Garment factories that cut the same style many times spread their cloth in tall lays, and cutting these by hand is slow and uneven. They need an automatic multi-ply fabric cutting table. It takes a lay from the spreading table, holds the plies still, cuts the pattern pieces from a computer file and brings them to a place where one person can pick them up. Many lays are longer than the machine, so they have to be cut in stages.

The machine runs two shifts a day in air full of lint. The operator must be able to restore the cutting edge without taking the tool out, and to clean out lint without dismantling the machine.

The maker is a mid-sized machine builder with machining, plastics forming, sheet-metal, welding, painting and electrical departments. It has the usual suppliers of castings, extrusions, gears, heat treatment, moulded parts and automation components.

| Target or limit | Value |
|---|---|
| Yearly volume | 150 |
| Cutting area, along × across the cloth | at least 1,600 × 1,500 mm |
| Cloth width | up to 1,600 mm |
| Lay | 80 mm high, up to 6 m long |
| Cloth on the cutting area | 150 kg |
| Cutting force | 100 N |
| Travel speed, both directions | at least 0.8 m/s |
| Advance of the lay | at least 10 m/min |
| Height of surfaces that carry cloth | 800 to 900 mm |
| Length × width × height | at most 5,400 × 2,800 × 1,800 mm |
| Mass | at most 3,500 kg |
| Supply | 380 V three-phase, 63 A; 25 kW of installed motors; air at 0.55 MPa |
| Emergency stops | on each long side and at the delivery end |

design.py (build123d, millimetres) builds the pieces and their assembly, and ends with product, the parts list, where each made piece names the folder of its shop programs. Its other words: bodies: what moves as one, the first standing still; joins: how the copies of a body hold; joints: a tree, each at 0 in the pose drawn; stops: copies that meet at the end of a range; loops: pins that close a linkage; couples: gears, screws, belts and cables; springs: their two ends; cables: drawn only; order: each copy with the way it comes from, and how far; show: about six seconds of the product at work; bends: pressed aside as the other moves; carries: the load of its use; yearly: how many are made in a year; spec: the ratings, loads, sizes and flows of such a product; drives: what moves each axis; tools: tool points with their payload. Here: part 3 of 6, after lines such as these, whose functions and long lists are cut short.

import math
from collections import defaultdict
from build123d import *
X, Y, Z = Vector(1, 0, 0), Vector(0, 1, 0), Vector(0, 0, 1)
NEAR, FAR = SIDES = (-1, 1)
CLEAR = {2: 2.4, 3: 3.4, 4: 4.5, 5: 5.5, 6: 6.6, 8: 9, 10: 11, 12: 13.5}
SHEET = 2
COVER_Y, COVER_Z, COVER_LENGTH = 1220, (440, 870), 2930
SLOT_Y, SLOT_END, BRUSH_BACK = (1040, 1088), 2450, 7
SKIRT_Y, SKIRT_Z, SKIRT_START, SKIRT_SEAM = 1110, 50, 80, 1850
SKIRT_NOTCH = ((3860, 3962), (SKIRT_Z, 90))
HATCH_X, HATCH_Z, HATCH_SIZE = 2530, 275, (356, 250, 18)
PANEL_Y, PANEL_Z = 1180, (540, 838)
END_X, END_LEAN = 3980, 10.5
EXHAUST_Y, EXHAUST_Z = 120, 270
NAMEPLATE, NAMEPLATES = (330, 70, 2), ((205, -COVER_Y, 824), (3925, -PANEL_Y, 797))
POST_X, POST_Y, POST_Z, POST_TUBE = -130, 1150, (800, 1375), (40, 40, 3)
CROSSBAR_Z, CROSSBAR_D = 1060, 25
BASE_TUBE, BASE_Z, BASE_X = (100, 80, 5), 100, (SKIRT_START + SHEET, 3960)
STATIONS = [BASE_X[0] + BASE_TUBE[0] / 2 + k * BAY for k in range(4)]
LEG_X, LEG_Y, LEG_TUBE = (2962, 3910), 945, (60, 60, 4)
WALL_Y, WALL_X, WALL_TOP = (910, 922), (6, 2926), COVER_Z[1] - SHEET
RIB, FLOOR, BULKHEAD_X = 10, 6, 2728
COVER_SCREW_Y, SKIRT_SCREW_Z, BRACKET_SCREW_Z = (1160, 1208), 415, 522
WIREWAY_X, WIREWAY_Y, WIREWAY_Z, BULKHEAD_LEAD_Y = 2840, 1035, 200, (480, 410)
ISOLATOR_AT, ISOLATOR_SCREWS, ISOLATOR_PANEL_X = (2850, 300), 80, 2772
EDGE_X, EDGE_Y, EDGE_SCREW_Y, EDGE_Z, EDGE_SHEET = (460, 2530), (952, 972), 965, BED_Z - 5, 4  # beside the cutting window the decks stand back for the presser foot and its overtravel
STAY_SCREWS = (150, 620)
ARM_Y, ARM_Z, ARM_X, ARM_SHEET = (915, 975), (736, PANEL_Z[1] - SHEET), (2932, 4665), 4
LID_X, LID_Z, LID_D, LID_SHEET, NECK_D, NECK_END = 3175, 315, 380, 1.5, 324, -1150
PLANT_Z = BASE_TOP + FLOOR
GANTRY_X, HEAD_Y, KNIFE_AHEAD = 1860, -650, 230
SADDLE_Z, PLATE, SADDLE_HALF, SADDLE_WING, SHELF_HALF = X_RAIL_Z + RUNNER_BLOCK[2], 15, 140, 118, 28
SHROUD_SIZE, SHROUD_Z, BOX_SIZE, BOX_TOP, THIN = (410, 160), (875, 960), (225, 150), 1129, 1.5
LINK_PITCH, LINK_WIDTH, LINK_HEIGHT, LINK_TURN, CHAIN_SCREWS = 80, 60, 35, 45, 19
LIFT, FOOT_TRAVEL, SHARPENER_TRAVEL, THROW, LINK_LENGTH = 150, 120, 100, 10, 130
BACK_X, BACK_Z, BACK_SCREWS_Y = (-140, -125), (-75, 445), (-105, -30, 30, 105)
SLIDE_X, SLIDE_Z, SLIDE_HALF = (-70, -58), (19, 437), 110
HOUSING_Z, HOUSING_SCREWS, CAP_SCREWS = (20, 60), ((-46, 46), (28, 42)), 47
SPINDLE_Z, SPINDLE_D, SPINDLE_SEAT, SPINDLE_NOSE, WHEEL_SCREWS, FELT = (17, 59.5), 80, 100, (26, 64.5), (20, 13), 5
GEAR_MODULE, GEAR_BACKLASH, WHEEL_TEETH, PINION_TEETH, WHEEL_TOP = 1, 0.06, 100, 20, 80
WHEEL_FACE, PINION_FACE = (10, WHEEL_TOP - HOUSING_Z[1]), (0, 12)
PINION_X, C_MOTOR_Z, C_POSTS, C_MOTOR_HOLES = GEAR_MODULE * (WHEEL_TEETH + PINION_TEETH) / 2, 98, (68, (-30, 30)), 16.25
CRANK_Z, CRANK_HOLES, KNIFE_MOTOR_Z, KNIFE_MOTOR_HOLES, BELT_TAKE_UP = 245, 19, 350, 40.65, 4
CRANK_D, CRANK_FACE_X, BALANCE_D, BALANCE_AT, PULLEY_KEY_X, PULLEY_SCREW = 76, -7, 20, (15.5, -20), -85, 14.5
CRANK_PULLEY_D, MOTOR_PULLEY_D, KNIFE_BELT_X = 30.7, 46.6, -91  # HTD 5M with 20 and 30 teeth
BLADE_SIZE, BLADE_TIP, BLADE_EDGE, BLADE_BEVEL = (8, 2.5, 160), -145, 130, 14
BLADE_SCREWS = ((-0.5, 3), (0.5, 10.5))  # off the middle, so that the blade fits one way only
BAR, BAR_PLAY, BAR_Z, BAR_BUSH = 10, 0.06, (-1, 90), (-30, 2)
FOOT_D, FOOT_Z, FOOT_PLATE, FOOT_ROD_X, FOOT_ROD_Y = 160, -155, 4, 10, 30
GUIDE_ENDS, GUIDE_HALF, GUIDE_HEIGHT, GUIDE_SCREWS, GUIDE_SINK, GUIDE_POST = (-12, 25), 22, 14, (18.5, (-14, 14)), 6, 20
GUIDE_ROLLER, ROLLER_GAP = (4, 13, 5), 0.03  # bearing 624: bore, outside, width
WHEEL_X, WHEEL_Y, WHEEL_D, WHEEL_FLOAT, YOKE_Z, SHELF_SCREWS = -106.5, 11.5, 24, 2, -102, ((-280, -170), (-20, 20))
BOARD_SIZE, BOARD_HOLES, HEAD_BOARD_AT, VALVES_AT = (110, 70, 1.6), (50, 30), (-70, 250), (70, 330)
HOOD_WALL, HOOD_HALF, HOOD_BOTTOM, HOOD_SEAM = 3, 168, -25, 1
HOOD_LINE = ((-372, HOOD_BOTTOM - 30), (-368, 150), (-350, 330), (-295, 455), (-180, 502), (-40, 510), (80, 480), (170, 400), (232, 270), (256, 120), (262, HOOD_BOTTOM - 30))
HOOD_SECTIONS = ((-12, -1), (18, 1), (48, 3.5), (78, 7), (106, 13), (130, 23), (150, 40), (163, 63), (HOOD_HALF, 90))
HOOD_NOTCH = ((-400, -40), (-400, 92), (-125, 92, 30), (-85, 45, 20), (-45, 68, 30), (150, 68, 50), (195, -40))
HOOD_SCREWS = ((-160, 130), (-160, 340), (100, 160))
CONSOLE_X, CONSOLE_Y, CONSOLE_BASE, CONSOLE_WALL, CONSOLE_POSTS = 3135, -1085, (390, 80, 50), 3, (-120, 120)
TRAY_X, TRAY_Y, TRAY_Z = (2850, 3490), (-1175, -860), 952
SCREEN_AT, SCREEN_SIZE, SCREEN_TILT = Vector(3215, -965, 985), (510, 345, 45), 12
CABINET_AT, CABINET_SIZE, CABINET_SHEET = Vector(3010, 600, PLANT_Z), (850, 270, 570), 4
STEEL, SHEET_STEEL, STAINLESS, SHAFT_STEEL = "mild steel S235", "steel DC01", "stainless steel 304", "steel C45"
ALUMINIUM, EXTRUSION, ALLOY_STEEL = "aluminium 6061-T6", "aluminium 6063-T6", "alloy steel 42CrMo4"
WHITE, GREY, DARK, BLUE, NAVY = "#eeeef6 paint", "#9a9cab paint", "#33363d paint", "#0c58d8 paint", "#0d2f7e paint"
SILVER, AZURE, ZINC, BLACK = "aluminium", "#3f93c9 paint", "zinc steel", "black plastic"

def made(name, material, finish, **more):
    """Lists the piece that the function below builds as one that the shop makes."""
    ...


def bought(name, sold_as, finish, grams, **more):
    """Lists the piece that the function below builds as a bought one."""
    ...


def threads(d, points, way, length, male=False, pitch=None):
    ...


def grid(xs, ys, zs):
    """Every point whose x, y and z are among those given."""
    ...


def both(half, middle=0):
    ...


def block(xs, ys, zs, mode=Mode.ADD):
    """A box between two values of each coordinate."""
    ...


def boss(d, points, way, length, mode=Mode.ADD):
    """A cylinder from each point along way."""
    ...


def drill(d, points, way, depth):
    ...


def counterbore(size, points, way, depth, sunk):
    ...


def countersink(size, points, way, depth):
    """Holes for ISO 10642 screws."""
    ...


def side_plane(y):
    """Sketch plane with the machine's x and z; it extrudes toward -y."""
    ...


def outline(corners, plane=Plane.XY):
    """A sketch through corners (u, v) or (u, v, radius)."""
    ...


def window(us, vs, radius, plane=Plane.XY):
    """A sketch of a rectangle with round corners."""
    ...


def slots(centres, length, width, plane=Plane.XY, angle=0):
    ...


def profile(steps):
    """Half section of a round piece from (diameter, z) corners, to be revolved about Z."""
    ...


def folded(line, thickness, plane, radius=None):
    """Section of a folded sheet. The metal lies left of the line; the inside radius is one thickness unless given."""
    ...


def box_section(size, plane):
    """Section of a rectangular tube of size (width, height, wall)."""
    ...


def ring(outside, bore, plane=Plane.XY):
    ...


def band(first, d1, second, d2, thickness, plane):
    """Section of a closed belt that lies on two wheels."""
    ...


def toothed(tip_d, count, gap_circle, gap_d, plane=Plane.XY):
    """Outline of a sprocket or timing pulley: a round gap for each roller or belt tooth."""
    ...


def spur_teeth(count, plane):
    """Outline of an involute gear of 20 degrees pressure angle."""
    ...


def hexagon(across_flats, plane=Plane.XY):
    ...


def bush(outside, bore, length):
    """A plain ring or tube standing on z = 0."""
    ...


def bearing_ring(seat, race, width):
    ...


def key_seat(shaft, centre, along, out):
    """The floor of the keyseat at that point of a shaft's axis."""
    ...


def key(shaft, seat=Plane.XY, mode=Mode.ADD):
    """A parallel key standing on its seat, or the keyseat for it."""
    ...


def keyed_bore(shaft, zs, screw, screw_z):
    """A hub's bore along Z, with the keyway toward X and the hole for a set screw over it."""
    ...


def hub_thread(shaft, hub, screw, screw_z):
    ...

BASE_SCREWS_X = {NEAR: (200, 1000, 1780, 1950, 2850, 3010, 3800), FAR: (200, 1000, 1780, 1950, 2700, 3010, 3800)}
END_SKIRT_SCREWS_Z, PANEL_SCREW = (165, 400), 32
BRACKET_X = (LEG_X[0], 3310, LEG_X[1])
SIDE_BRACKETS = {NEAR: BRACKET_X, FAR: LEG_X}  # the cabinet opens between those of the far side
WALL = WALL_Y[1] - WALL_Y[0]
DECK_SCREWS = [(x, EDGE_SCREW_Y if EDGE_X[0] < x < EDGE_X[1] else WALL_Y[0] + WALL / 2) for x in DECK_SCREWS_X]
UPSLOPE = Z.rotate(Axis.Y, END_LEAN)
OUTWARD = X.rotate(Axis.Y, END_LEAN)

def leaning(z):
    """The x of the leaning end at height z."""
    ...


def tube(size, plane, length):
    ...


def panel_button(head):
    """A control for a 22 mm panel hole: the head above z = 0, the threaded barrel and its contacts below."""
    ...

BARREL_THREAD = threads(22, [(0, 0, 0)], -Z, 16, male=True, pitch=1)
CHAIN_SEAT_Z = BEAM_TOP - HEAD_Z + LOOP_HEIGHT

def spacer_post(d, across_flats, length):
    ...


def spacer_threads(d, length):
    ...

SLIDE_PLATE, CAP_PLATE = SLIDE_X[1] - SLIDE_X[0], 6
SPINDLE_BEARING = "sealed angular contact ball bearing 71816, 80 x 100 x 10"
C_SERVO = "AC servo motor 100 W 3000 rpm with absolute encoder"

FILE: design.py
@made("Bearing cap", ALUMINIUM, SILVER)
def make_bearing_cap():
    with BuildPart() as cap:
        extrude(outline([(-56, -57, 4), (55, -57, 10), (80, -36, 10), (80, 36, 10), (55, 57, 10), (-56, 57, 4)]), CAP_PLATE)
        drill(SPINDLE_SEAT - 6, [(0, 0, 0)], Z, CAP_PLATE)
        drill(CLEAR[4], grid(both(CAP_SCREWS), both(CAP_SCREWS), 0), Z, CAP_PLATE)
        drill(5, grid(*C_POSTS, 0), Z, CAP_PLATE)
    return cap.part


@bought("Spindle bearing outer ring", SPINDLE_BEARING, "steel", 90)
def make_spindle_bearing_outer_ring():
    return bearing_ring(SPINDLE_SEAT, 88.1, 10)


@bought("Spindle bearing inner ring", SPINDLE_BEARING, "steel", 65)
def make_spindle_bearing_inner_ring():
    return bearing_ring(SPINDLE_D, 88, 10)


@made("Spindle", "aluminium 7075-T6", "#1f5577 paint")
def make_spindle():
    (bottom, top), (pilot, nose) = SPINDLE_Z, SPINDLE_NOSE
    shoulder = HOUSING_Z[1] - 20
    with BuildPart() as spindle:  # its nose centres the steering wheel
        revolve(profile([(20, bottom), (84, bottom), (86, bottom + 1), (86, shoulder), (SPINDLE_D + 0.01, shoulder), (SPINDLE_D + 0.01, top - 0.5), (SPINDLE_D - 1, top),
                         (pilot - 0.04, top), (pilot - 0.04, nose - 0.5), (pilot - 1, nose), (21, nose), (20, nose - 0.5)]))
        drill(12, grid(FOOT_ROD_X, both(FOOT_ROD_Y), top), -Z, top - bottom)
        drill(5, grid(both(WHEEL_SCREWS[0]), both(WHEEL_SCREWS[1]), top), -Z, 14)
        drill(4, grid(*GUIDE_SCREWS, bottom), Z, 11)
    return spindle.part


def bar_bush_blank():
    """Its flange lies between the spindle's nose and the felt under the steering wheel."""
    bottom, top = BAR_BUSH
    with BuildPart() as blank:
        revolve(profile([(BAR - 0.2, bottom), (19.4, bottom), (20.03, bottom + 1), (20.03, 0), (25, 0), (25, top), (BAR - 0.2, top)]))
    return blank.part


@made("Knife bar bush", "phosphor bronze", "bronze")
def make_knife_bar_bush():
    """Its square bore steers the knife bar within 0.3 degrees. Pressed in, it closes by 0.02 and leaves 0.04 of play."""
    with BuildPart() as piece:
        add(bar_bush_blank())
        block(both(BAR / 2), both(BAR / 2), BAR_BUSH, Mode.SUBTRACT)
    return piece.part


@made("Oil felt", "felt", "#d8d2b8 plastic")
def make_oil_felt():
    with BuildPart() as felt:  # soaked in oil; it wipes and oils the knife bar
        boss(SPINDLE_NOSE[0] + 0.5, [(0, 0, 0)], Z, FELT)
        block(both(BAR / 2), both(BAR / 2), (0, FELT), Mode.SUBTRACT)
    return felt.part


@bought("Foot rod bush", "sintered bronze bush 8 x 12 x 40", "bronze", 18)
def make_foot_rod_bush():
    return bush(12.05, 8.06, 40)


@made("Steering wheel", SHAFT_STEEL, "blackened steel")
def make_steering_wheel():
    hub, height = WHEEL_FACE
    pilot, recess = SPINDLE_NOSE[0], SPINDLE_NOSE[1] + BAR_BUSH[1] + FELT - HOUSING_Z[1]
    with BuildPart() as wheel:
        boss(86, [(0, 0, 0)], Z, hub)
        extrude(spur_teeth(WHEEL_TEETH, Plane.XY.offset(hub)), height - hub)
        drill(20, [(0, 0, 0)], Z, height)
        revolve(profile([(0, 0), (pilot + 1, 0), (pilot, 0.5), (pilot, recess), (0, recess)]), mode=Mode.SUBTRACT)
        drill(8.5, grid(FOOT_ROD_X, both(FOOT_ROD_Y), 0), Z, height)
        drill(CLEAR[5], grid(both(WHEEL_SCREWS[0]), both(WHEEL_SCREWS[1]), 0), Z, height)
    return wheel.part


@made("Steering pinion", ALLOY_STEEL, "blackened steel")
def make_steering_pinion():
    with BuildPart() as pinion:
        extrude(spur_teeth(PINION_TEETH, Plane.XY), PINION_FACE[1])
        boss(16, [(0, 0, PINION_FACE[1])], Z, 9)
        drill(8, [(0, 0, 0)], Z, 21)
        drill(4, [(8, 0, 16.5)], -X, 6)
    return pinion.part


@made("C motor plate", ALUMINIUM, SILVER)
def make_c_motor_plate():
    with BuildPart() as plate:  # servo flange 40: pilot 30, bolt circle 46
        extrude(window(both(21), both(38), 4), -CAP_PLATE)
        drill(30.1, [(0, 0, 0)], -Z, CAP_PLATE)
        drill(4, [(side * C_MOTOR_HOLES, side * C_MOTOR_HOLES, 0) for side in SIDES], -Z, CAP_PLATE)
        drill(CLEAR[5], grid(C_POSTS[0] - PINION_X, C_POSTS[1], 0), -Z, CAP_PLATE)
    return plate.part


def servo_case(size, length, flange, pilot, shaft, holes, screw):
    """A servo motor standing on its flange, with its corners relieved for the screws and its plug toward +y."""
    half, cut = size / 2, 0.27 * size
    with BuildPart() as case:
        extrude(window(both(half), both(half), 2), flange)
        extrude(outline([(half, cut - half), (half, half - cut), (half - cut, half), (cut - half, half), (-half, half - cut), (-half, cut - half),
                         (cut - half, -half), (half - cut, -half)]), length)
        boss(pilot, [(0, 0, 0)], -Z, 2.5)
        boss(18, [(0, half, length - 20)], Y, 12)
        drill(shaft + 0.1, [(0, 0, -2.5)], Z, 22.5)
        drill(CLEAR[screw], grid(both(holes), both(holes), 0), Z, flange)
        drill(2 * screw, grid(both(holes), both(holes), flange), Z, length)
    return case.part


def motor_shaft(d, length, inside=20):
    with BuildPart() as shaft:
        boss(d, [(0, 0, -length)], Z, length + inside - 0.1)
    return shaft.part


@bought("C motor", C_SERVO, DARK, 480)
def make_c_motor():
    return servo_case(40, 85, 5, 30, 8, C_MOTOR_HOLES, 4)


@bought("C motor shaft", C_SERVO, "steel", 18)
def make_c_motor_shaft():
    return motor_shaft(8, 25)


# ---------------------------------------------------------------- knife drive
KNIFE_SERVO = "AC servo motor 1500 W 3000 rpm with encoder"


@bought("Knife motor", KNIFE_SERVO, DARK, 4450)
def make_knife_motor():
    return servo_case(100, 155, 10, 95, 19, KNIFE_MOTOR_HOLES, 8)


@bought("Knife motor shaft", KNIFE_SERVO, "steel", 145)
def make_knife_motor_shaft():
    with BuildPart() as shaft:
        add(motor_shaft(19, 45))
        key(19, key_seat(19, Z * (PULLEY_KEY_X - SLIDE_X[1]), Z, X))
    return shaft.part


def knife_pulley(d, teeth, bore, hub, rim):
    """An HTD pulley with the middle of its belt at z = 0, and a keyed hub with a set screw toward +z."""
    with BuildPart() as pulley:
        extrude(toothed(d, teeth, d - 1, 3), 8.5, both=True)
        boss(rim, grid(0, 0, (-10, 8.5)), Z, 1.5)
        boss(hub, [(0, 0, 10)], Z, 9)
        boss(bore + 9, [(0, 0, 19)], Z, SLIDE_X[0] - KNIFE_BELT_X - 19)
        keyed_bore(bore, (-10, 30), 5, PULLEY_SCREW)
    return pulley.part


@bought("Motor pulley", "timing pulley 30 HTD 5M 15 without flanges, bore 19 with keyway", SILVER, 100, threads=hub_thread(19, 38, 5, PULLEY_SCREW))
def make_motor_pulley():
    return knife_pulley(MOTOR_PULLEY_D, 30, 19, 38, MOTOR_PULLEY_D - 5)


@bought("Crank pulley", "timing pulley 20 HTD 5M 15, bore 15 with keyway", SILVER, 45, threads=hub_thread(15, 31, 5, PULLEY_SCREW))
def make_crank_pulley():
    return knife_pulley(CRANK_PULLEY_D, 20, 15, 31, CRANK_PULLEY_D + 5)


@bought("Knife belt", "timing belt HTD 335 5M 15", "black rubber", 20, material="rubber CR")
def make_knife_belt():
    with BuildPart() as belt:
        extrude(band((0, 0), CRANK_PULLEY_D, (0, KNIFE_MOTOR_Z - CRANK_Z), MOTOR_PULLEY_D, 1.7, Plane.YZ), 7.5, both=True)
    return belt.part


CRANK_SHOULDER, CRANK_BEARING, CRANK_SPACER, CRANK_GROOVE = 3, 9, 25, (33.7, 1.3)  # groove for a circlip DIN 472 32
CRANK_GROOVE_AT = CRANK_SHOULDER + 2 * CRANK_BEARING + CRANK_SPACER


def crank_housing_blank():
    with BuildPart() as blank:
        revolve(profile([(28, 0), (41, 0), (41.96, 0.5), (41.96, 12), (66, 12), (66, 20), (42, 20), (42, 49.5), (41, 50), (33, 50), (31.98, 49.5),
                         (31.98, CRANK_SHOULDER), (28, CRANK_SHOULDER)]))
        drill(CLEAR[4], grid(both(CRANK_HOLES), both(CRANK_HOLES), 20), -Z, 8)
    return blank.part


@made("Crank housing", ALUMINIUM, "#2a3140 paint")
def make_crank_housing():
    """Both bearings and their spacer are shut in between a shoulder and a circlip."""
    with BuildPart() as housing:
        add(crank_housing_blank())
        drill(CRANK_GROOVE[0], [(0, 0, CRANK_GROOVE_AT)], Z, CRANK_GROOVE[1])
    return housing.part


@bought("Crank circlip", "internal circlip DIN 472 32 x 1.2", "blackened steel", 2, material="spring steel", flexible=True)
def make_crank_circlip():
    with BuildPart() as clip:  # the lugs are left off
        extrude(ring(CRANK_GROOVE[0], 27.5), 1.2)
        block(both(4), (0, 20), (0, 1.2), Mode.SUBTRACT)
    return clip.part


@made("Crank spacer", ALUMINIUM, SILVER)
def make_crank_spacer():
    return bush(31.9, 27, CRANK_SPACER)


@made("Crank washer", STEEL, ZINC)
def make_crank_washer():
    return bush(20, 15.1, 3)


@bought("Crank bearing outer ring", "BEARING 6002", "steel", 20)
def make_crank_bearing_outer_ring():
    return bush(32, 21, CRANK_BEARING)


@bought("Crank bearing inner ring", "BEARING 6002", "steel", 10)
def make_crank_bearing_inner_ring():
    return bush(20.4, 15, CRANK_BEARING)


CRANK_KEY_SEAT = key_seat(15, Z * (PULLEY_KEY_X - CRANK_FACE_X), Z, X)


@made("Crank", ALLOY_STEEL, "blackened steel")
def make_crank():
    """The two large holes balance the pin, the big end and half of the 120 g that go up and down. At 4500 rpm 160 N are left, against 470 N that hold the lift down."""
    shoulder = SLIDE_X[0] + CRANK_GROOVE_AT - CRANK_FACE_X
    with BuildPart() as crank:
        revolve(profile([(0, -94), (14, -94), (15.01, -93.5), (15.01, shoulder), (20, shoulder), (20, -12), (CRANK_D - 1, -12), (CRANK_D, -11.5), (CRANK_D, -0.5), (CRANK_D - 1, 0), (0, 0)]))
        drill(8, [(0, -THROW, 0)], -Z, 9)
        drill(BALANCE_D, grid(both(BALANCE_AT[0]), BALANCE_AT[1], 0), -Z, 12)
        key(15, CRANK_KEY_SEAT, Mode.SUBTRACT)
    return crank.part


@made("Crank pin", ALLOY_STEEL, "steel")
def make_crank_pin():
    with BuildPart() as pin:
        revolve(profile([(0, -7), (7.4, -7), (8.04, -6.4), (8.04, 0), (11.5, 0), (11.5, 3.5), (8.005, 3.5), (8.005, 9.8), (7.4, 10.3), (0, 10.3)]))
        drill(4, [(0, 0, 10.3)], -Z, 10)  # a screw and washer clamp the bearing's inner ring against the collar
    return pin.part


@bought("Link bearing outer ring", "BEARING 608", "steel", 8)
def make_link_bearing_outer_ring():
    return bush(22, 13.1, 7)


@bought("Link bearing inner ring", "BEARING 608", "steel", 4)
def make_link_bearing_inner_ring():
    return bush(12.5, 8, 7)


SWIVEL, SWIVEL_HEIGHT = "axial ball joint M5, hardened ball 10, greased for life", 22
LINK_HALF, LINK_SEAT, LINK_GROOVE, LINK_GROOVE_AT = 6, 21.98, (23, 1.1), X * 3.5  # bearing 608, still tight when 70 K warmer; groove for a circlip DIN 472 22


@made("Knife link", "aluminium 7075-T6", SILVER)
def make_knife_link():
    """The bearing is shut in between a lip on the crank's side and a circlip."""
    end = SWIVEL_HEIGHT - LINK_LENGTH
    with BuildPart() as link:
        extrude(outline([(-5, end), (5, end), (5, -22, 15), (15, -8, 10), (15, 15, 14), (-15, 15, 14), (-15, -8, 10), (-5, -22, 15)], Plane.YZ), LINK_HALF, both=True)
        drill(19, [(LINK_HALF, 0, 0)], -X, 2 * LINK_HALF)
        drill(LINK_SEAT, [(LINK_HALF, 0, 0)], -X, LINK_HALF + LINK_GROOVE_AT.X)
        drill(LINK_GROOVE[0], [LINK_GROOVE_AT], X, LINK_GROOVE[1])
        drill(5, [(0, 0, end)], Z, 14)
    return link.part


@bought("Link circlip", "internal circlip DIN 472 22 x 1", "blackened steel", 1, material="spring steel", flexible=True)
def make_link_circlip():
    with BuildPart() as clip:  # the lugs are left off
        extrude(ring(LINK_GROOVE[0], 18.5), 1)
        block(both(3), (0, 15), (0, 1), Mode.SUBTRACT)
    return clip.part


@bought("Swivel socket", SWIVEL, "steel", 16, threads=threads(5, [(0, 0, SWIVEL_HEIGHT)], Z, 10, male=True))
def make_swivel_socket():
    with BuildPart() as socket:
        revolve(profile([(0, -3.7), (16, -3.7), (16, 8), (10, 13), (10, SWIVEL_HEIGHT), (5, SWIVEL_HEIGHT), (5, SWIVEL_HEIGHT + 10), (0, SWIVEL_HEIGHT + 10)]))
        Sphere(5.04, mode=Mode.SUBTRACT)
    return socket.part


@bought("Swivel stud", SWIVEL, "steel", 9, threads=threads(5, [(0, 0, -15)], -Z, 10, male=True))
def make_swivel_stud():
    with BuildPart() as stud:
        Sphere(5)
        boss(5, [(0, 0, 0)], -Z, 25)
        extrude(hexagon(10, Plane.XY.offset(-15)), 4)
    return stud.part


@made("Knife bar", ALLOY_STEEL, "steel")
def make_knife_bar():
    half, seat = (BAR - BAR_PLAY) / 2, -BLADE_SIZE[1] / 2
    with BuildPart() as bar:
        block(both(half), both(half), BAR_Z)
        block(both(half), (seat, half), (BAR_Z[0], BLADE_TIP + BLADE_SIZE[2]), Mode.SUBTRACT)
        drill(3, [(x, seat, z) for x, z in BLADE_SCREWS], -Y, half)
        drill(5, [(0, 0, BAR_Z[1])], -Z, 14)
    return bar.part


def blade_blank(thickness=BLADE_SIZE[1]):
    width, length = BLADE_SIZE[::2]
    with BuildPart() as blank:
        extrude(outline([(-width / 2, 0), (width / 2, width), (width / 2, length), (-width / 2, length)]), thickness / 2, both=True)
        drill(3.2, [(x, z - BLADE_TIP, -thickness / 2) for x, z in BLADE_SCREWS], Z, thickness)
    return blank.part

@made("Blade", "tool steel O1", "steel")
def make_blade():
    width, thickness, length = BLADE_SIZE
    land = thickness / 2 / math.tan(math.radians(BLADE_BEVEL))
    with BuildPart() as blade:  # tool steel O1
        add(blade_blank())
        for side in SIDES:
            bevel = [(-width / 2, 0), (land - width / 2, side * thickness / 2), (-width / 2, side * thickness / 2)]
            extrude(outline(bevel, Plane.XZ), -BLADE_EDGE, mode=Mode.SUBTRACT)
    return blade.part


# ---------------------------------------------------------------- presser foot and blade guides
SPRING_D, SPRING_WIRE, SPRING_LENGTH = 11, 0.8, SPINDLE_Z[0] - FOOT_Z - FOOT_PLATE  # with its weight the foot presses 18 N on the bare bed and 33 N on a lay of 80
# In a guide: the middle and the axis of each roller, and the two slots that they stand in, with middle, length and angle
GUIDE_SLOT, SIDE_ROLLER_X = GUIDE_ROLLER[2] + 1, (BLADE_SIZE[0] - GUIDE_ROLLER[2]) / 2 - 0.1
ROLLERS = {"back": (Vector((BLADE_SIZE[0] + GUIDE_ROLLER[1]) / 2 + ROLLER_GAP, 0, GUIDE_HEIGHT / 2), Y),
           **{name: (Vector(SIDE_ROLLER_X, side * ((BLADE_SIZE[1] + GUIDE_ROLLER[1]) / 2 + ROLLER_GAP), GUIDE_HEIGHT / 2), -X) for side, name in zip(SIDES, ("right", "left"))}}
GUIDE_SLOTS = (((6, 0), 26, 0), ((SIDE_ROLLER_X, 0), 33, 90))


@made("Presser foot", STAINLESS, "chrome")
def make_presser_foot():
    with BuildPart() as foot:
        revolve(profile([(14, 0), (FOOT_D - 30, 0), (FOOT_D, 9), (FOOT_D, 14), (FOOT_D - 4, 14), (FOOT_D - 28, FOOT_PLATE), (14, FOOT_PLATE)]))
        countersink(4, grid(FOOT_ROD_X, both(FOOT_ROD_Y), 0), Z, FOOT_PLATE)
        drill(4, grid(*GUIDE_SCREWS, 0), Z, FOOT_PLATE)
    return foot.part


@made("Foot rod", "hardened shaft steel", "chrome")
def make_foot_rod():
    length = WHEEL_TOP - FOOT_Z - FOOT_PLATE
    with BuildPart() as rod:
        boss(8, [(0, 0, 0)], Z, length)
        drill(4, [(0, 0, 0)], Z, 12)
        drill(4, [(0, 0, length)], -Z, 12)
    return rod.part


@made("Foot spring", "spring steel", "steel")
def make_foot_spring():
    return bush(SPRING_D, SPRING_D - 2 * SPRING_WIRE, SPRING_LENGTH)


@bought("Stop washer", "washer DIN 9021 M4", ZINC, 1)
def make_stop_washer():
    return bush(12, 4.3, 1)


def guide_block():
    with BuildPart() as piece:
        extrude(window(GUIDE_ENDS, both(GUIDE_HALF), 4), GUIDE_HEIGHT)
        counterbore(4, grid(*GUIDE_SCREWS, GUIDE_HEIGHT), -Z, GUIDE_HEIGHT, GUIDE_SINK)
        for centre, axis in ROLLERS.values():
            drill(GUIDE_ROLLER[0], [centre - Y * axis.Y * GUIDE_HALF], axis, 2 * GUIDE_HALF)
    return piece.part


@made("Blade guide", "aluminium 7075-T6", SILVER)
def make_blade_guide():
    """With the head raised only the blade's point dips between the lower rollers, and it touches none of them."""
    with BuildPart() as guide:
        add(guide_block())
        for centre, length, angle in GUIDE_SLOTS:
            extrude(slots([centre], length, GUIDE_SLOT, angle=angle), GUIDE_HEIGHT, mode=Mode.SUBTRACT)
    return guide.part


@bought("Guide roller", "BEARING 624", "steel", 2)
def make_guide_roller():
    return bush(GUIDE_ROLLER[1], 7.4, GUIDE_ROLLER[2])


@bought("Guide roller inner ring", "BEARING 624", "steel", 1)
def make_guide_roller_inner_ring():
    return bush(6.8, GUIDE_ROLLER[0], GUIDE_ROLLER[2])


@bought("Guide post", "hexagon spacer M4 x 20, male and female", ZINC, 9, threads=spacer_threads(4, GUIDE_POST))
def make_guide_post():
    return spacer_post(4, 8, GUIDE_POST)  # the blade's screws lie open between spindle and upper guide


# ---------------------------------------------------------------- sharpener
SHARPENER_CYLINDER = "twin-rod pneumatic cylinder 16 x 100 with reed switches"
WHEEL_MOTOR = "flat DC motor 22 x 14, 24 V 5 W 7000 rpm with two-core lead"
YOKE_X, YOKE_SCREWS, YOKE_POST, HOLDER_PLATE, WHEEL_POST, WHEEL_POSTS = -133, 18, 15, 4, 95, (-11, both(24.5))
DISC, DISC_Z = 2.5, [21.5 * k for k in range(5)]  # the gaps are shorter than the knife's stroke: the edge is ground from its point to 103 above it
ARBOR_LENGTH, ARBOR_SCREW = DISC_Z[-1] + DISC, DISC_Z[-1] - 3
# The wheels float on a miniature guide MGN9C. A spring of 0.7 to 0.8 N leans each on the edge with 1.5 N, and follows 0.9 of the blade's wear; then a pin stops them, while the blade can still carry 100 N.
FLOAT_GUIDE = "miniature profile rail guide MGN9 with MGN9C block, without end seals"
FLOAT_X, FLOAT_RAIL, FLOAT_BLOCK, FLOAT_RAIL_SCREWS, FLOAT_BLOCK_SCREWS = -148, (55, 9, 6.5), (29, 20, 10), (-20, 0, 20), (both(5), both(7.5))
FLOAT_SPRING, FLOAT_SPRING_Z, FLOAT_LUG = (4.2, 0.3, 20), 4.3, 8
FLOAT_LUG_X = FLOAT_X - FLOAT_RAIL[0] / 2 - FLOAT_SPRING[2]
FLOAT_STOP_X, FLOAT_LUG_SCREWS = FLOAT_LUG_X - FLOAT_LUG - 1.5, (FLOAT_LUG_X - FLOAT_LUG / 2, both(8))
HOLDER_Z = YOKE_Z - YOKE_POST - HOLDER_PLATE - FLOAT_BLOCK[2]
WHEEL_MOTOR_Z = HOLDER_Z + WHEEL_POST + HOLDER_PLATE
PUSHED_BACK = WHEEL_X + SHARPENER_TRAVEL + math.sqrt((WHEEL_D / 2) ** 2 - WHEEL_Y ** 2) + BLADE_SIZE[0] / 2  # by a new blade


@made("Sharpener shelf", ALUMINIUM, SILVER)
def make_sharpener_shelf():
    edge = [(BACK_X[1], 46), (-145, 46, 6), (-160, SHELF_HALF, 20), (-295, SHELF_HALF, 4)]
    with BuildPart() as shelf:
        extrude(outline(edge + [(x, -y, *rest) for x, y, *rest in edge[::-1]]), -CAP_PLATE)
        drill(CLEAR[5], grid(BACK_X[0] + PLATE / 2, both(38), 0), -Z, CAP_PLATE)
        drill(4, grid(*SHELF_SCREWS, 0), -Z, CAP_PLATE)
    return shelf.part


@bought("Sharpener cylinder", SHARPENER_CYLINDER, "#28506b paint", 380)
def make_sharpener_cylinder():
    with BuildPart() as body:
        block((-164, -7), both(27), (0, 21))
        drill(8.1, grid(-7, both(11), 10), -X, 150)
        drill(CLEAR[4], grid([x - YOKE_X for x in SHELF_SCREWS[0]], SHELF_SCREWS[1], 0), Z, 21)
    return body.part


@bought("Sharpener rods", SHARPENER_CYLINDER, "chrome", 140, threads=threads(4, grid(0, both(YOKE_SCREWS), 0), Z, 9))
def make_sharpener_rods():
    with BuildPart() as rods:
        block(both(4), both(26), (0, 20))
        boss(8, grid(-4, both(11), 10), -X, 152)
        drill(4, grid(0, both(YOKE_SCREWS), 0), Z, 9)
    return rods.part


def wheel_plate(tail):
    """What the plates under and over the wheels share: ears for the posts, and a gap for the blade."""
    edge = [(13, 22, 3), (-6, 31, 4), (-16, 31, 3), *tail]
    extrude(outline(edge + [(x, -y, *rest) for x, y, *rest in edge[::-1]]), -HOLDER_PLATE)
    extrude(slots([(12, 0)], 24, 7), -HOLDER_PLATE, mode=Mode.SUBTRACT)


@made("Wheel holder", STEEL, AZURE)
def make_wheel_holder():
    with BuildPart() as holder:
        wheel_plate([(-16, 10, 3), (FLOAT_STOP_X - WHEEL_X - 6, 6, 3)])
        drill(3, grid([FLOAT_X - WHEEL_X + x for x in FLOAT_RAIL_SCREWS] + [FLOAT_STOP_X - WHEEL_X], 0, 0), -Z, HOLDER_PLATE)
        drill(4, grid(*WHEEL_POSTS, 0), -Z, HOLDER_PLATE)
        drill(3, grid(0, both(WHEEL_Y), 0), -Z, HOLDER_PLATE)
    return holder.part


@made("Wheel motor plate", ALUMINIUM, AZURE)
def make_wheel_motor_plate():
    with BuildPart() as plate:
        wheel_plate([])
        drill(6, grid(0, both(WHEEL_Y), 0), -Z, HOLDER_PLATE)
        drill(CLEAR[2], grid(both(8.5), both(WHEEL_Y), 0), -Z, HOLDER_PLATE)
        drill(CLEAR[4], grid(*WHEEL_POSTS, 0), -Z, HOLDER_PLATE)
    return plate.part


@bought("Yoke post", "hexagon spacer M4 x 15, male and female", ZINC, 5, threads=spacer_threads(4, YOKE_POST))
def make_yoke_post():
    return spacer_post(4, 7, YOKE_POST)


@made("Float plate", ALUMINIUM, AZURE)
def make_float_plate():
    edge = [(YOKE_X + 6, YOKE_SCREWS + 7, 3), (YOKE_X - 8, YOKE_SCREWS + 7, 3), (FLOAT_X - 12, 14, 10), (FLOAT_LUG_X - FLOAT_LUG - 2, 14, 3)]
    with BuildPart() as plate:
        extrude(outline(edge + [(x, -y, radius) for x, y, radius in edge[::-1]]), HOLDER_PLATE)
        drill(CLEAR[4], grid(YOKE_X, both(YOKE_SCREWS), 0), Z, HOLDER_PLATE)
        drill(CLEAR[3], [p + X * FLOAT_X for p in grid(*FLOAT_BLOCK_SCREWS, 0)] + grid(*FLOAT_LUG_SCREWS, 0), Z, HOLDER_PLATE)
    return plate.part


@made("Float lug", STEEL, "blackened steel")
def make_float_lug():
    """Seats the spring and holds its pin."""
    with BuildPart() as lug:
        block((FLOAT_LUG_X - FLOAT_LUG, FLOAT_LUG_X), both(13), (1, FLOAT_BLOCK[2]))
        drill(3, grid(*FLOAT_LUG_SCREWS, FLOAT_BLOCK[2]), -Z, FLOAT_BLOCK[2])
        drill(3, [(FLOAT_LUG_X, 0, FLOAT_SPRING_Z)], -X, FLOAT_LUG)
    return lug.part


@bought("Float rail", FLOAT_GUIDE, "steel", 21)
def make_float_rail():
    length, width, height = FLOAT_RAIL
    with BuildPart() as rail:
        block(both(length / 2), both(width / 2), (0, height))
        drill(1.6, grid(-length / 2, both(width / 2), 4.5), X, length)
        counterbore(3, grid(FLOAT_RAIL_SCREWS, 0, height), -Z, height, 3.5)
    return rail.part


@bought("Float block", FLOAT_GUIDE, "steel", 16, threads=threads(3, grid(*FLOAT_BLOCK_SCREWS, FLOAT_BLOCK[2]), -Z, 3))
def make_float_block():
    length, width, height = FLOAT_BLOCK
    with BuildPart() as runner:
        block(both(length / 2), both(width / 2), (2, height))
        block(both(length / 2), both(FLOAT_RAIL[1] / 2 + 0.03), (0, FLOAT_RAIL[2] + 0.03), Mode.SUBTRACT)
        boss(1.54, grid(-length / 2, both(FLOAT_RAIL[1] / 2), 4.5), X, length)
        drill(3, grid(*FLOAT_BLOCK_SCREWS, height), -Z, 3)
    return runner.part


@made("Float spring", "spring steel", "steel")
def make_float_spring():
    outside, wire, length = FLOAT_SPRING
    return bush(outside, outside - 2 * wire, length)


@bought("Wheel post", "hexagon spacer M4 x 95, male and female", ZINC, 24, threads=spacer_threads(4, WHEEL_POST))
def make_wheel_post():
    return spacer_post(4, 7, WHEEL_POST)


@bought("Wheel motor", WHEEL_MOTOR, "steel", 22, threads=threads(2, grid(both(8.5), 0, 0), Z, 4))
def make_wheel_motor():
    with BuildPart() as motor:
        boss(22, [(0, 0, 0)], Z, 14)
        drill(3.1, [(0, 0, 0)], Z, 12)
        drill(2, grid(both(8.5), 0, 0), Z, 4)
    return motor.part


@bought("Wheel motor shaft", WHEEL_MOTOR, "steel", 2)
def make_wheel_motor_shaft():
    return motor_shaft(3, 18, 12)


@bought("Diamond wheel", "diamond grinding wheel of five discs 24 x 2.5 on a bushed arbor", "#8c8f86 paint", 76, threads=threads(3, [(1.5, 0, ARBOR_SCREW)], X, 3.5))
def make_diamond_wheel():
    with BuildPart() as wheel:
        boss(10, [(0, 0, 0)], Z, ARBOR_LENGTH)
        boss(WHEEL_D, grid(0, 0, DISC_Z), Z, DISC)
        drill(3.04, [(0, 0, 0)], Z, 14)
        drill(3, [(0, 0, ARBOR_LENGTH)], -Z, 12)
        drill(3, [(0, 0, ARBOR_SCREW)], X, 5)
    return wheel.part


# ---------------------------------------------------------------- hood
def hood_body(side, wall=0):
    """The solid that one hood half encloses; with wall, the room inside it. It runs on, with draft, past the seam and the lower edge."""
    line = Edge.make_spline([Vector(x, 0, z) for x, z in HOOD_LINE])
    spots = [(line @ (k / 16), Y.cross(line % (k / 16))) for k in range(17)]
    sections = []
    for k, (y, inset) in enumerate(HOOD_SECTIONS):
        (y0, inset0), (y1, inset1) = HOOD_SECTIONS[max(k - 1, 0)], HOOD_SECTIONS[min(k + 1, len(HOOD_SECTIONS) - 1)]
        slope = math.pi / 2 if y == HOOD_HALF else math.atan2(inset1 - inset0, y1 - y0)
        points = [point + inward * (inset + wall * math.cos(slope)) + Y * side * (y - wall * math.sin(slope)) for point, inward in spots]
        for end in (0, -1):
            points[end] = Vector(points[end].X, points[end].Y, HOOD_LINE[end][1] + wall + abs(points[end].Y - side * HOOD_SECTIONS[0][0]) / 12)
        sections.append(Wire([Edge.make_spline(points, parameters=list(range(17))), Edge.make_line(points[-1], points[0])]))
    return Solid.make_loft(sections)


def hood_half(side):
    add(hood_body(side))
    block(both(400), (side * HOOD_SEAM / 2, side * 200), (HOOD_BOTTOM, 550), Mode.INTERSECT)
    add(hood_body(side, HOOD_WALL), mode=Mode.SUBTRACT)
    extrude(outline(list(HOOD_NOTCH), Plane.XZ), HOOD_HALF + 5, both=True, mode=Mode.SUBTRACT)
    drill(6, [(x, side * HOOD_HALF, z) for x, z in HOOD_SCREWS], Y * -side, HOOD_WALL)


@made("Near hood half", "ABS", "#e4e7f7 plastic")
def make_near_hood_half():
    with BuildPart() as hood:
        hood_half(NEAR)
    return hood.part


CHAIN_GATE = (both(LINK_WIDTH / 2 + 5, -KNIFE_AHEAD), (50, CHAIN_SEAT_Z + LINK_HEIGHT + 16))


@made("Far hood half", "ABS", "#e4e7f7 plastic")
def make_far_hood_half():
    with BuildPart() as hood:
        hood_half(FAR)
        extrude(window(*CHAIN_GATE, 12, Plane.XZ), -HOOD_HALF - 5, mode=Mode.SUBTRACT)  # way in for the energy chain
    return hood.part


# ---------------------------------------------------------------- covers
CONDUIT_D, CONDUIT_OUT, CONDUIT_IN = 26, Vector(2870, -1170, COVER_Z[0]), Vector(2995, -1143, PANEL_Z[0])
CONDUIT_LOOP = ((2870, -1170, 355), (3010, -1255, 335), (3115, -1290, 25), (2895, -1310, 25), (2985, -1225, 330), (2995, -1143, 450))
CONSOLE_LEAD_X, CONSOLE_LEAD_Y, SCREEN_LEAD_Y = 3080, -1015, -940
HATCH_SCREWS = (both(HATCH_SIZE[0] / 2 - 18), both(HATCH_SIZE[1] / 2 - 18))
GUIDE_X, PULL_AT, PULL_HALF = (2660, 2850), (3915, 290), (20, 28)
SKIRT_SCREWS = {side: [(x, z) for xs, z in ((BASE_SCREWS_X[side], BASE_Z), (STATIONS, SKIRT_SCREW_Z), (SIDE_BRACKETS[side], BRACKET_SCREW_Z)) for x in xs] for side in SIDES}


def side_cover(side):
    top, height = side * (SLOT_Y[1] - COVER_Y), COVER_Z[1] - COVER_Z[0]
    with BuildPart() as cover:
        extrude(folded([(0, 0), (0, height), (top, height)][::side], SHEET, Plane.YZ), COVER_LENGTH)
        drill(CLEAR[6], grid(STATIONS, side * (COVER_SCREW_Y[1] - COVER_Y), height), -Z, SHEET)
    return cover.part


@made("Side cover sill", SHEET_STEEL, WHITE)
def make_side_cover_sill():
    with BuildPart() as sill:
        block((0, COVER_LENGTH), (SHEET, COVER_Y - SKIRT_Y - 1), both(SHEET / 2))
        drill(CLEAR[6], grid(STATIONS, COVER_Y - COVER_SCREW_Y[0], -SHEET / 2), Z, SHEET)
        drill(CONDUIT_D + 6, [(CONDUIT_OUT.X, CONDUIT_OUT.Y + COVER_Y, -SHEET / 2)], Z, SHEET)
    return sill.part


@made("Near side cover", SHEET_STEEL, WHITE)
def make_near_side_cover():
    return side_cover(NEAR)


@made("Far side cover", SHEET_STEEL, WHITE)
def make_far_side_cover():
    return side_cover(FAR)


@made("Side cover end", SHEET_STEEL, WHITE)
def make_side_cover_end():
    with BuildPart() as end:
        extrude(window((ARM_Y[1] - COVER_Y, -SHEET), (SHEET, COVER_Z[1] - COVER_Z[0] - SHEET), SHEET, Plane.YZ), SHEET / 2, both=True)
    return end.part


def inner_deck(side):
    edge = side * (SLOT_Y[0] - WALL_Y[0])
    with BuildPart() as deck:
        extrude(folded([(edge, -14), (edge, 0), (-side * 5, 0)][::side], SHEET, Plane.YZ.offset(10)), SLOT_END - 14)
        block((0, COVER_LENGTH), (-side * 5, edge - side * 6), (-SHEET, 0))
        block((SLOT_END, COVER_LENGTH), (0, side * (SLOT_Y[1] - 1 - WALL_Y[0])), (-SHEET, 0))
        extrude(window(EDGE_X, both(EDGE_Y[0] - EDGE_SHEET - WALL_Y[0]), 5), -SHEET, mode=Mode.SUBTRACT)
        drill(CLEAR[6], [(x, side * (y - WALL_Y[0]), 0) for x, y in DECK_SCREWS], -Z, SHEET)
    return deck.part


@made("Near deck", SHEET_STEEL, WHITE)
def make_near_deck():
    return inner_deck(NEAR)


@made("Far deck", SHEET_STEEL, WHITE)
def make_far_deck():
    return inner_deck(FAR)


@made("Stack guide", SHEET_STEEL, GREY)
def make_stack_guide():
    with BuildPart() as guide:
        extrude(folded([(0, 55), (0, 0), (40, 0)], SHEET, Plane.YZ), GUIDE_X[1] - GUIDE_X[0])
    return guide.part


def skirt(corners, side=NEAR):
    """A flat skirt whose origin is its first corner, with the screw holes that fall within it."""
    x0, z0 = corners[0][:2]
    extrude(outline([(x - x0, z - z0, *rest) for x, z, *rest in corners], Plane.XZ), SHEET / 2, both=True)
    drill(CLEAR[6], [(x - x0, -SHEET, z - z0) for x, z in SKIRT_SCREWS[side] if x0 < x < max(c[0] for c in corners)], Y, 2 * SHEET)


FRONT_SKIRT = [(SKIRT_START, SKIRT_Z, 2), (SKIRT_SEAM - 1, SKIRT_Z, 2), (SKIRT_SEAM - 1, COVER_Z[0]), (SKIRT_START, COVER_Z[0])]
MIDDLE_SKIRT = [(SKIRT_SEAM + 1, SKIRT_Z, 2), (COVER_LENGTH, SKIRT_Z, 2), (COVER_LENGTH, COVER_Z[0]), (SKIRT_SEAM + 1, COVER_Z[0])]
REAR_SKIRT = [(ARM_X[0], SKIRT_Z, 2), *((SKIRT_NOTCH[0][i], SKIRT_NOTCH[1][k], 2) for i, k in ((0, 0), (0, 1), (1, 1), (1, 0))), (END_X, SKIRT_Z, 2),
              (leaning(PANEL_Z[0]), PANEL_Z[0]), (ARM_X[0], PANEL_Z[0])]


@made("Front skirt", SHEET_STEEL, WHITE)
def make_front_skirt():
    with BuildPart() as panel:
        skirt(FRONT_SKIRT)
    return panel.part


@made("Near middle skirt", SHEET_STEEL, WHITE)
def make_near_middle_skirt():
    x, z = HATCH_X - MIDDLE_SKIRT[0][0], HATCH_Z - SKIRT_Z
    with BuildPart() as panel:
        skirt(MIDDLE_SKIRT)
        extrude(window(both(145, x), both(92, z), 10, Plane.XZ), SHEET, both=True, mode=Mode.SUBTRACT)
    return panel.part


@made("Far middle skirt", SHEET_STEEL, WHITE)
def make_far_middle_skirt():
    with BuildPart() as panel:
        skirt([(min(x, ISOLATOR_PANEL_X - 2), *rest) for x, *rest in MIDDLE_SKIRT], FAR)
    return panel.part


@made("Isolator panel", STEEL, WHITE)
def make_isolator_panel():
    """Welded to the base rail, so that every skirt comes off without touching the mains."""
    x, z = ISOLATOR_AT
    with BuildPart() as panel:
        extrude(window((ISOLATOR_PANEL_X - x, COVER_LENGTH - x), (SKIRT_Z + 20 - z, 115), 3, Plane.XZ), -FLOOR)
        drill(32, [(0, 0, 0)], Y, FLOOR)
        drill(5, grid(0, 0, both(ISOLATOR_SCREWS)), Y, FLOOR)
    return panel.part


@made("Near rear skirt", SHEET_STEEL, WHITE)
def make_near_rear_skirt():
    with BuildPart() as panel:
        skirt(REAR_SKIRT)
        drill(NECK_D + 6, [(LID_X - ARM_X[0], -SHEET, LID_Z - SKIRT_Z)], Y, 2 * SHEET)
        extrude(window(both(PULL_HALF[0], PULL_AT[0] - ARM_X[0]), both(PULL_HALF[1], PULL_AT[1] - SKIRT_Z), 3, Plane.XZ), SHEET, both=True, mode=Mode.SUBTRACT)
    return panel.part


@bought("Skirt pull", "snap-in recessed pull 40 x 56", "#d9dbe2 plastic", 9, material="PA6")
def make_skirt_pull():
    across, up = PULL_HALF
    with BuildPart() as pull:
        extrude(window(both(across + 3), both(up + 3), 4), 1.5)
        extrude(window(both(across), both(up), 3), -16)
        for side in SIDES:
            extrude(outline([(side * across, -SHEET), (side * (across + 0.5), -SHEET), (side * across, -SHEET - 4)], Plane.XZ), 8, both=True)
        extrude(window(both(across - 1.2), both(up - 1.2), 2, Plane.XY.offset(1.5)), -16.3, mode=Mode.SUBTRACT)
    return pull.part


@made("Far rear skirt", SHEET_STEEL, WHITE)
def make_far_rear_skirt():
    with BuildPart() as panel:
        skirt(REAR_SKIRT, FAR)
        extrude(slots([(u, v) for u in (130, 330) for v in range(140, 441, 20)], 170, 8, Plane.XZ), SHEET, both=True, mode=Mode.SUBTRACT)  # vents
    return panel.part


@made("Infeed skirt", SHEET_STEEL, WHITE)
def make_infeed_skirt():
    height = COVER_Z[0] - SKIRT_Z
    with BuildPart() as panel:
        extrude(folded([(-SKIRT_START, height), (0, height), (0, 0)], SHEET, Plane.XZ), SKIRT_Y - SHEET - 1, both=True)
        drill(CLEAR[6], grid(0, both(WALL_Y[0] + WALL / 2), [z - SKIRT_Z for z in END_SKIRT_SCREWS_Z]), X, SHEET)
    return panel.part


@made("Screw boss", STEEL, WHITE)
def make_screw_boss():
    return bush(12, 5, HATCH_SIZE[2] - THIN)


@made("Hatch", SHEET_STEEL, WHITE)
def make_hatch():
    length, height, depth = HATCH_SIZE
    with BuildPart() as hatch:
        for half, reach, plane in ((length / 2, height / 2, Plane.XZ), (height / 2, length / 2, Plane.YZ)):
            extrude(folded([(half, 0), (half, depth), (-half, depth), (-half, 0)], THIN, plane), reach - 2 * THIN, both=True)
        drill(CLEAR[5], grid(*HATCH_SCREWS, depth), -Z, THIN)
    return hatch.part


def unloader_panel(side):
    top, bottom = side * (930 - PANEL_Y), side * (SKIRT_Y + 1 - PANEL_Y)
    height, bend = PANEL_Z[1] - PANEL_Z[0], 3 * SHEET
    low, high = leaning(PANEL_Z[0]) - ARM_X[0], leaning(PANEL_Z[1] - bend) - ARM_X[0]
    with BuildPart() as panel:
        extrude(folded([(bottom, 0), (0, 0), (0, height), (top, height)][::side], SHEET, Plane.YZ), high)
        extrude(outline([(low, 0), (high, 0), (high, height - bend), (low, bend)], Plane.XZ), 100, both=True, mode=Mode.SUBTRACT)
        drill(CLEAR[6], grid([x - ARM_X[0] for x in SIDE_BRACKETS[side]], side * (-CONSOLE_Y - PANEL_Y), height), -Z, SHEET)
        drill(CLEAR[6], grid([x - ARM_X[0] for x in LEG_X], -side * PANEL_SCREW, 0), Z, SHEET)
        if side == NEAR:
            drill(CONDUIT_D + 6, [(CONDUIT_IN.X - ARM_X[0], CONDUIT_IN.Y + PANEL_Y, 0)], Z, SHEET)
            drill(20, [(CONSOLE_LEAD_X - ARM_X[0], CONSOLE_LEAD_Y + PANEL_Y, height)], -Z, SHEET)
    return panel.part


@made("Near unloader panel", SHEET_STEEL, WHITE)
def make_near_unloader_panel():
    return unloader_panel(NEAR)


@made("Far unloader panel", SHEET_STEEL, WHITE)
def make_far_unloader_panel():
    return unloader_panel(FAR)


@made("End panel", SHEET_STEEL, "#c9c8d2 paint")
def make_end_panel():
    up = lambda z: (z - SKIRT_Z) / UPSLOPE.Z
    edge = [(SKIRT_Y, SKIRT_Z), (SKIRT_Y, PANEL_Z[0]), (PANEL_Y, PANEL_Z[0]), (PANEL_Y, PANEL_Z[1]), (ARM_Y[1] + 2, PANEL_Z[1]), (ARM_Y[1] + 2, ARM_Z[0] - 3)]
    with BuildPart() as panel:
        extrude(outline([(side * y, up(z), 2) for side in SIDES for y, z in edge[::side]]), SHEET)
        drill(170, [(EXHAUST_Y, up(EXHAUST_Z), 0)], Z, SHEET)
        drill(CLEAR[6], grid(both(LEG_Y), STAY_SCREWS, 0), Z, SHEET)
    return panel.part


@made("End panel stay", STEEL, WHITE)
def make_end_panel_stay():
    root = LEG_X[1] + LEG_TUBE[0] / 2 - END_X
    low, high = UPSLOPE * (STAY_SCREWS[0] - 30), UPSLOPE * (STAY_SCREWS[1] + 30)
    with BuildPart() as stay:
        extrude(outline([(root, low.Z), (low.X, low.Z, 3), (high.X, high.Z, 3), (root, high.Z)], Plane.XZ), RIB / 2, both=True)
        drill(5, [UPSLOPE * s for s in STAY_SCREWS], -OUTWARD, 12)
    return stay.part


@made("Nameplate", "acrylic", BLACK)
def make_nameplate():
    with BuildPart() as plate:
        extrude(window(both(NAMEPLATE[0] / 2), both(NAMEPLATE[1] / 2), 3), NAMEPLATE[2])
    return plate.part


@bought("Jog button", "push button 22 mm, one NO contact 24 V", "#b9c0c4 plastic", 35, threads=BARREL_THREAD)
def make_jog_button():
    return panel_button([(29, 10), (23, 10), (23, 14, 2), (0, 14)])


@bought("Reset button", "blue push button 22 mm, one NO contact 24 V", "#2a62c8 plastic", 35, threads=BARREL_THREAD)
def make_reset_button():
    return panel_button([(29, 8), (23, 8), (23, 10, 1), (0, 10)])


# ---------------------------------------------------------------- film posts
@made("Film post", STEEL, WHITE)
def make_film_post():
    return tube(POST_TUBE, Plane.XY, POST_Z[1] - POST_Z[0])


@made("Post arm", STEEL, WHITE)
def make_post_arm():
    return tube(POST_TUBE, Plane.YZ, POST_X + POST_TUBE[0] / 2)


@made("Film cradle", STEEL, GREY)
def make_film_cradle():
    with BuildPart() as cradle:
        extrude(outline([(-40, 0, 6), (40, 0, 6), (40, 40, 8), (13, 40), (13, 18, 12), (-13, 18, 12), (-13, 40), (-40, 40, 8)], Plane.XZ), RIB / 2, both=True)
    return cradle.part


@made("Crossbar", STEEL, GREY)
def make_crossbar():
    return bush(CROSSBAR_D, CROSSBAR_D - 4, 2 * POST_Y - POST_TUBE[1])


# ---------------------------------------------------------------- console
SCREEN_PLACE = Location(SCREEN_AT, (-SCREEN_TILT, 0, 0))
VESA = grid(both(50), SCREEN_SIZE[2], both(50, SCREEN_SIZE[1] / 2))  # VESA 100
MONITOR, TRAY_SHEET, STAND_SHEET, STAND_SCREWS = "touch monitor 22 inch 24 V", 3, 4, (both(45), 0)


@made("Console base", STEEL, WHITE)
def make_console_base():
    length, width, height = CONSOLE_BASE
    with BuildPart() as base:
        extrude(box_section((width, height, CONSOLE_WALL), Plane.YZ), length / 2, both=True)
        drill(CLEAR[6], grid([x - CONSOLE_X for x in BRACKET_X[:2]], 0, -height / 2), Z, CONSOLE_WALL)
        drill(14, grid([x - CONSOLE_X for x in BRACKET_X[:2]], 0, height / 2), -Z, CONSOLE_WALL)
    return base.part


@made("Console post", STEEL, DARK)
def make_console_post():
    height = TRAY_Z - TRAY_SHEET - PANEL_Z[1] - CONSOLE_BASE[2]
    with BuildPart() as post:
        boss(50, [(0, 0, 0)], Z, height)
        drill(5, grid(both(12), 0, height), -Z, 12)
    return post.part


TRAY_SCREWS = [CONSOLE_X + x + offset for x in CONSOLE_POSTS for offset in both(12)]


@made("Keyboard tray", STEEL, "#39404f paint")
def make_keyboard_tray():
    depth = TRAY_Y[1] - TRAY_Y[0]
    with BuildPart() as tray:
        extrude(folded([(depth, -20), (depth, 0), (0, 0), (0, -20)], TRAY_SHEET, Plane.YZ), TRAY_X[1] - TRAY_X[0])
        drill(CLEAR[5], grid([x - TRAY_X[0] for x in TRAY_SCREWS], CONSOLE_Y - TRAY_Y[0], 0), -Z, TRAY_SHEET)
        drill(CLEAR[5], grid([SCREEN_AT.X + x - TRAY_X[0] for x in STAND_SCREWS[0]], SCREEN_AT.Y - TRAY_Y[0], 0), -Z, TRAY_SHEET)
        drill(20, [(CONSOLE_LEAD_X - TRAY_X[0], SCREEN_LEAD_Y - TRAY_Y[0])], -Z, TRAY_SHEET)
    return tray.part


@made("Screen stand", STEEL, DARK)
def make_screen_stand():
    tilt = Rotation(-SCREEN_TILT, 0, 0)
    top, foot = (tilt * Pos(0, SCREEN_SIZE[2], 245)).position, TRAY_Z + STAND_SHEET - SCREEN_AT.Z
    heel = top.Y - (top.Z - foot) * math.tan(math.radians(SCREEN_TILT))
    with BuildPart() as stand:
        extrude(folded([(top.Y, top.Z), (heel, foot), (-18, foot)], STAND_SHEET, Plane.YZ), 70, both=True)
        drill(CLEAR[4], [(tilt * Pos(p)).position for p in VESA], Y.rotate(Axis.X, -SCREEN_TILT), STAND_SHEET)
        drill(CLEAR[5], grid(*STAND_SCREWS, foot), -Z, STAND_SHEET)
    return stand.part


@bought("Screen back", MONITOR, "#16295c plastic", 3200, threads=threads(4, VESA, -Y, 10))
def make_screen_back():
    width, height, depth = SCREEN_SIZE
    with BuildPart() as back:
        extrude(window(both(width / 2), (0, height), 10, side_plane(depth)), depth - 12)
        fillet(back.faces().sort_by(Axis.Y)[-1].edges(), 8)
        drill(4, VESA, -Y, 10)
    return back.part


DISPLAY = (both(SCREEN_SIZE[0] / 2 - 24), (44, SCREEN_SIZE[1] - 22))


@bought("Screen bezel", MONITOR, "#f2f2f6 plastic", 500)
def make_screen_bezel():
    width, height, depth = SCREEN_SIZE
    with BuildPart() as bezel:
        extrude(window(both(width / 2), (0, height), 10, Plane.XZ), -12)
        block(DISPLAY[0], (0, 12), DISPLAY[1], Mode.SUBTRACT)
    return bezel.part


@bought("Screen glass", MONITOR, "#4a62b0 plastic", 1500)
def make_screen_glass():
    with BuildPart() as glass:
        block(DISPLAY[0], (2, 12), DISPLAY[1])
    return glass.part


@bought("Keyboard", "wireless keyboard", "#f2f2f6 plastic", 650)
def make_keyboard():
    with BuildPart() as keyboard:
        extrude(window(both(225), both(72), 8, Plane.XY.offset(4)), 12)
        boss(14, grid(both(205), both(55), 0), Z, 4)
        with Locations(*grid([*range(-205, 70, 19), *range(85, 125, 19), *range(150, 210, 19)], range(-50, 50, 19), 18)):
            Box(16, 16, 4)
    return keyboard.part


@bought("Mouse", "wireless mouse", "#f2f2f6 plastic", 90)
def make_mouse():
    with BuildPart() as mouse:
        extrude(slots([(0, 0)], 112, 66, angle=90), 36)
        fillet(mouse.faces().sort_by(Axis.Z)[-1].edges(), 26)
    return mouse.part


# ---------------------------------------------------------------- cabinet and electrics
# Units on the cabinet's back: width, height, depth, and the x and z of each copy
WALL_UNITS = {"Large servo drive": ((70, 170, 180), [(60, 425), (150, 425)]), "Small servo drive": ((45, 170, 150), [(225, 425), (290, 425)]),
              "Conveyor inverter": ((72, 170, 140), [(370, 425), (460, 425)]), "Line filter": ((80, 220, 100), [(560, 400)]),
              "Turbine inverter": ((200, 310, 190), [(725, 355)]), "Computer": ((200, 140, 70), [(130, 240)])}
# Units on its rail: width, height, depth, and the x of each
RAIL_UNITS = {"Branch breakers": ((306, 85, 70), 200), "Power supply": ((60, 110, 100), 400), "Safety relay": ((45, 100, 100), 456), "Contactor": ((55, 110, 100), 515),
              "Breakers": ((250, 85, 70), 690)}
RAIL_X, RAIL_Z, CABINET_BOARD_AT = (20, 840), 110, (310, 240)
CABINET_WIREWAY, EARTH_AT, COUPLING_AT = (150, WIREWAY_Z - PLANT_Z + 6), Vector(590, 0, 230), Vector(2620, SKIRT_Y + 30, 12)
FANS_AT, FAN_FRAME, FAN_D, FAN_HOLES, FAN_DEPTH, FAN_FILTER = grid(0, 135, (280, 465)), 172, 150, 57.3, 51, 8  # bolt circle 162
# Where each cable passes the entry plate in the cabinet's left or right side: diameter, y, z
LEFT_LANES = {"loom": (26, 760, WIREWAY_Z), "mains": (22, 815, 206), "bed": (10, 745, 175), "bed encoder": (8, 722, 178), "belt": (8, 735, 236), "X": (9, 788, 226),
              "home": (4, 700, 195), "limit": (4, 700, 185), "stop": (5, 755, 232), "reset": (4, 768, 234), "jog": (4, 728, 212), "console": (6, 715, 222),
              "dump": (4, 712, 205), "fans": (4, 785, 180)}
RIGHT_LANES = {"turbine": (16, 800, 206), "pressure": (5, 822, 215), "bay fan": (6, 740, 206)}
TOOTHED_WASHER = 0.7
ENTRY_PLATE, ENTRY_SCREWS = 8, (both(100, CABINET_WIREWAY[0]), both(46, CABINET_WIREWAY[1]))
DOOR_SCREWS = ((40, CABINET_SIZE[0] - 40), (20, CABINET_SIZE[2] - 20))


def unit_screws(piece):
    (width, height, depth), spots = WALL_UNITS[piece]
    return [Vector(x, CABINET_SHEET, level) for x, z in spots for level in both(height / 2 - 8, z)]


@made("Cabinet", STEEL, WHITE)
def make_cabinet():
    length, depth, height = CABINET_SIZE
    with BuildPart() as cabinet:
        extrude(folded([(depth, height - 32), (depth, height), (0, height), (0, 0), (depth, 0), (depth, 32)], CABINET_SHEET, Plane.YZ), length)
        drill(4, [p for piece in WALL_UNITS for p in unit_screws(piece)] + grid((RAIL_X[0] + 12, RAIL_X[1] - 12), CABINET_SHEET, RAIL_Z), -Y, CABINET_SHEET)
        drill(3, grid(both(BOARD_HOLES[0], CABINET_BOARD_AT[0]), 0, both(BOARD_HOLES[1], CABINET_BOARD_AT[1])), Y, CABINET_SHEET)
        drill(4, grid(DOOR_SCREWS[0], depth, DOOR_SCREWS[1]), -Y, CABINET_SHEET)
        drill(CLEAR[6], [EARTH_AT], Y, CABINET_SHEET)
    return cabinet.part


@made("Cabinet side", STEEL, WHITE)
def make_cabinet_side():
    with BuildPart() as side:
        extrude(window((0, CABINET_SIZE[1]), (0, CABINET_SIZE[2]), 2 * CABINET_SHEET, Plane.YZ), CABINET_SHEET)
        extrude(slots([CABINET_WIREWAY], 190, 84, Plane.YZ), CABINET_SHEET, mode=Mode.SUBTRACT)
        drill(4, grid(0, *ENTRY_SCREWS), X, CABINET_SHEET)
        for fan in FANS_AT:
            drill(FAN_D, [fan], X, CABINET_SHEET)
            drill(4, grid(0, both(FAN_HOLES, fan.Y), both(FAN_HOLES, fan.Z)), X, CABINET_SHEET)
    return side.part


def entry_plate(lanes):
    """Its membrane seals and grips each cable; the places that are not pierced are left off"""
    with BuildPart() as plate:
        extrude(window(both(110, CABINET_WIREWAY[0]), both(54, CABINET_WIREWAY[1]), 6, Plane.YZ), ENTRY_PLATE)
        drill(CLEAR[4], grid(0, *ENTRY_SCREWS), X, ENTRY_PLATE)
        for d, y, z in lanes.values():
            drill(d + 0.5, [(0, y - CABINET_AT.Y, z - CABINET_AT.Z)], X, ENTRY_PLATE)
    return plate.part


@bought("Left entry plate", "cable entry plate IP54 with grommets and strain relief, 14 ways", "#9a9cab plastic", 210)
def make_left_entry_plate():
    return entry_plate(LEFT_LANES)


@bought("Right entry plate", "cable entry plate IP54 with grommets and strain relief, 3 ways", "#9a9cab plastic", 210)
def make_right_entry_plate():
    return entry_plate(RIGHT_LANES)


@made("Cabinet door", SHEET_STEEL, WHITE)
def make_cabinet_door():
    with BuildPart() as door:
        extrude(window((0, CABINET_SIZE[0]), (4, CABINET_SIZE[2] - 4), 4, Plane.XZ), -SHEET)
        drill(CLEAR[4], grid(DOOR_SCREWS[0], 0, DOOR_SCREWS[1]), Y, SHEET)
    return door.part
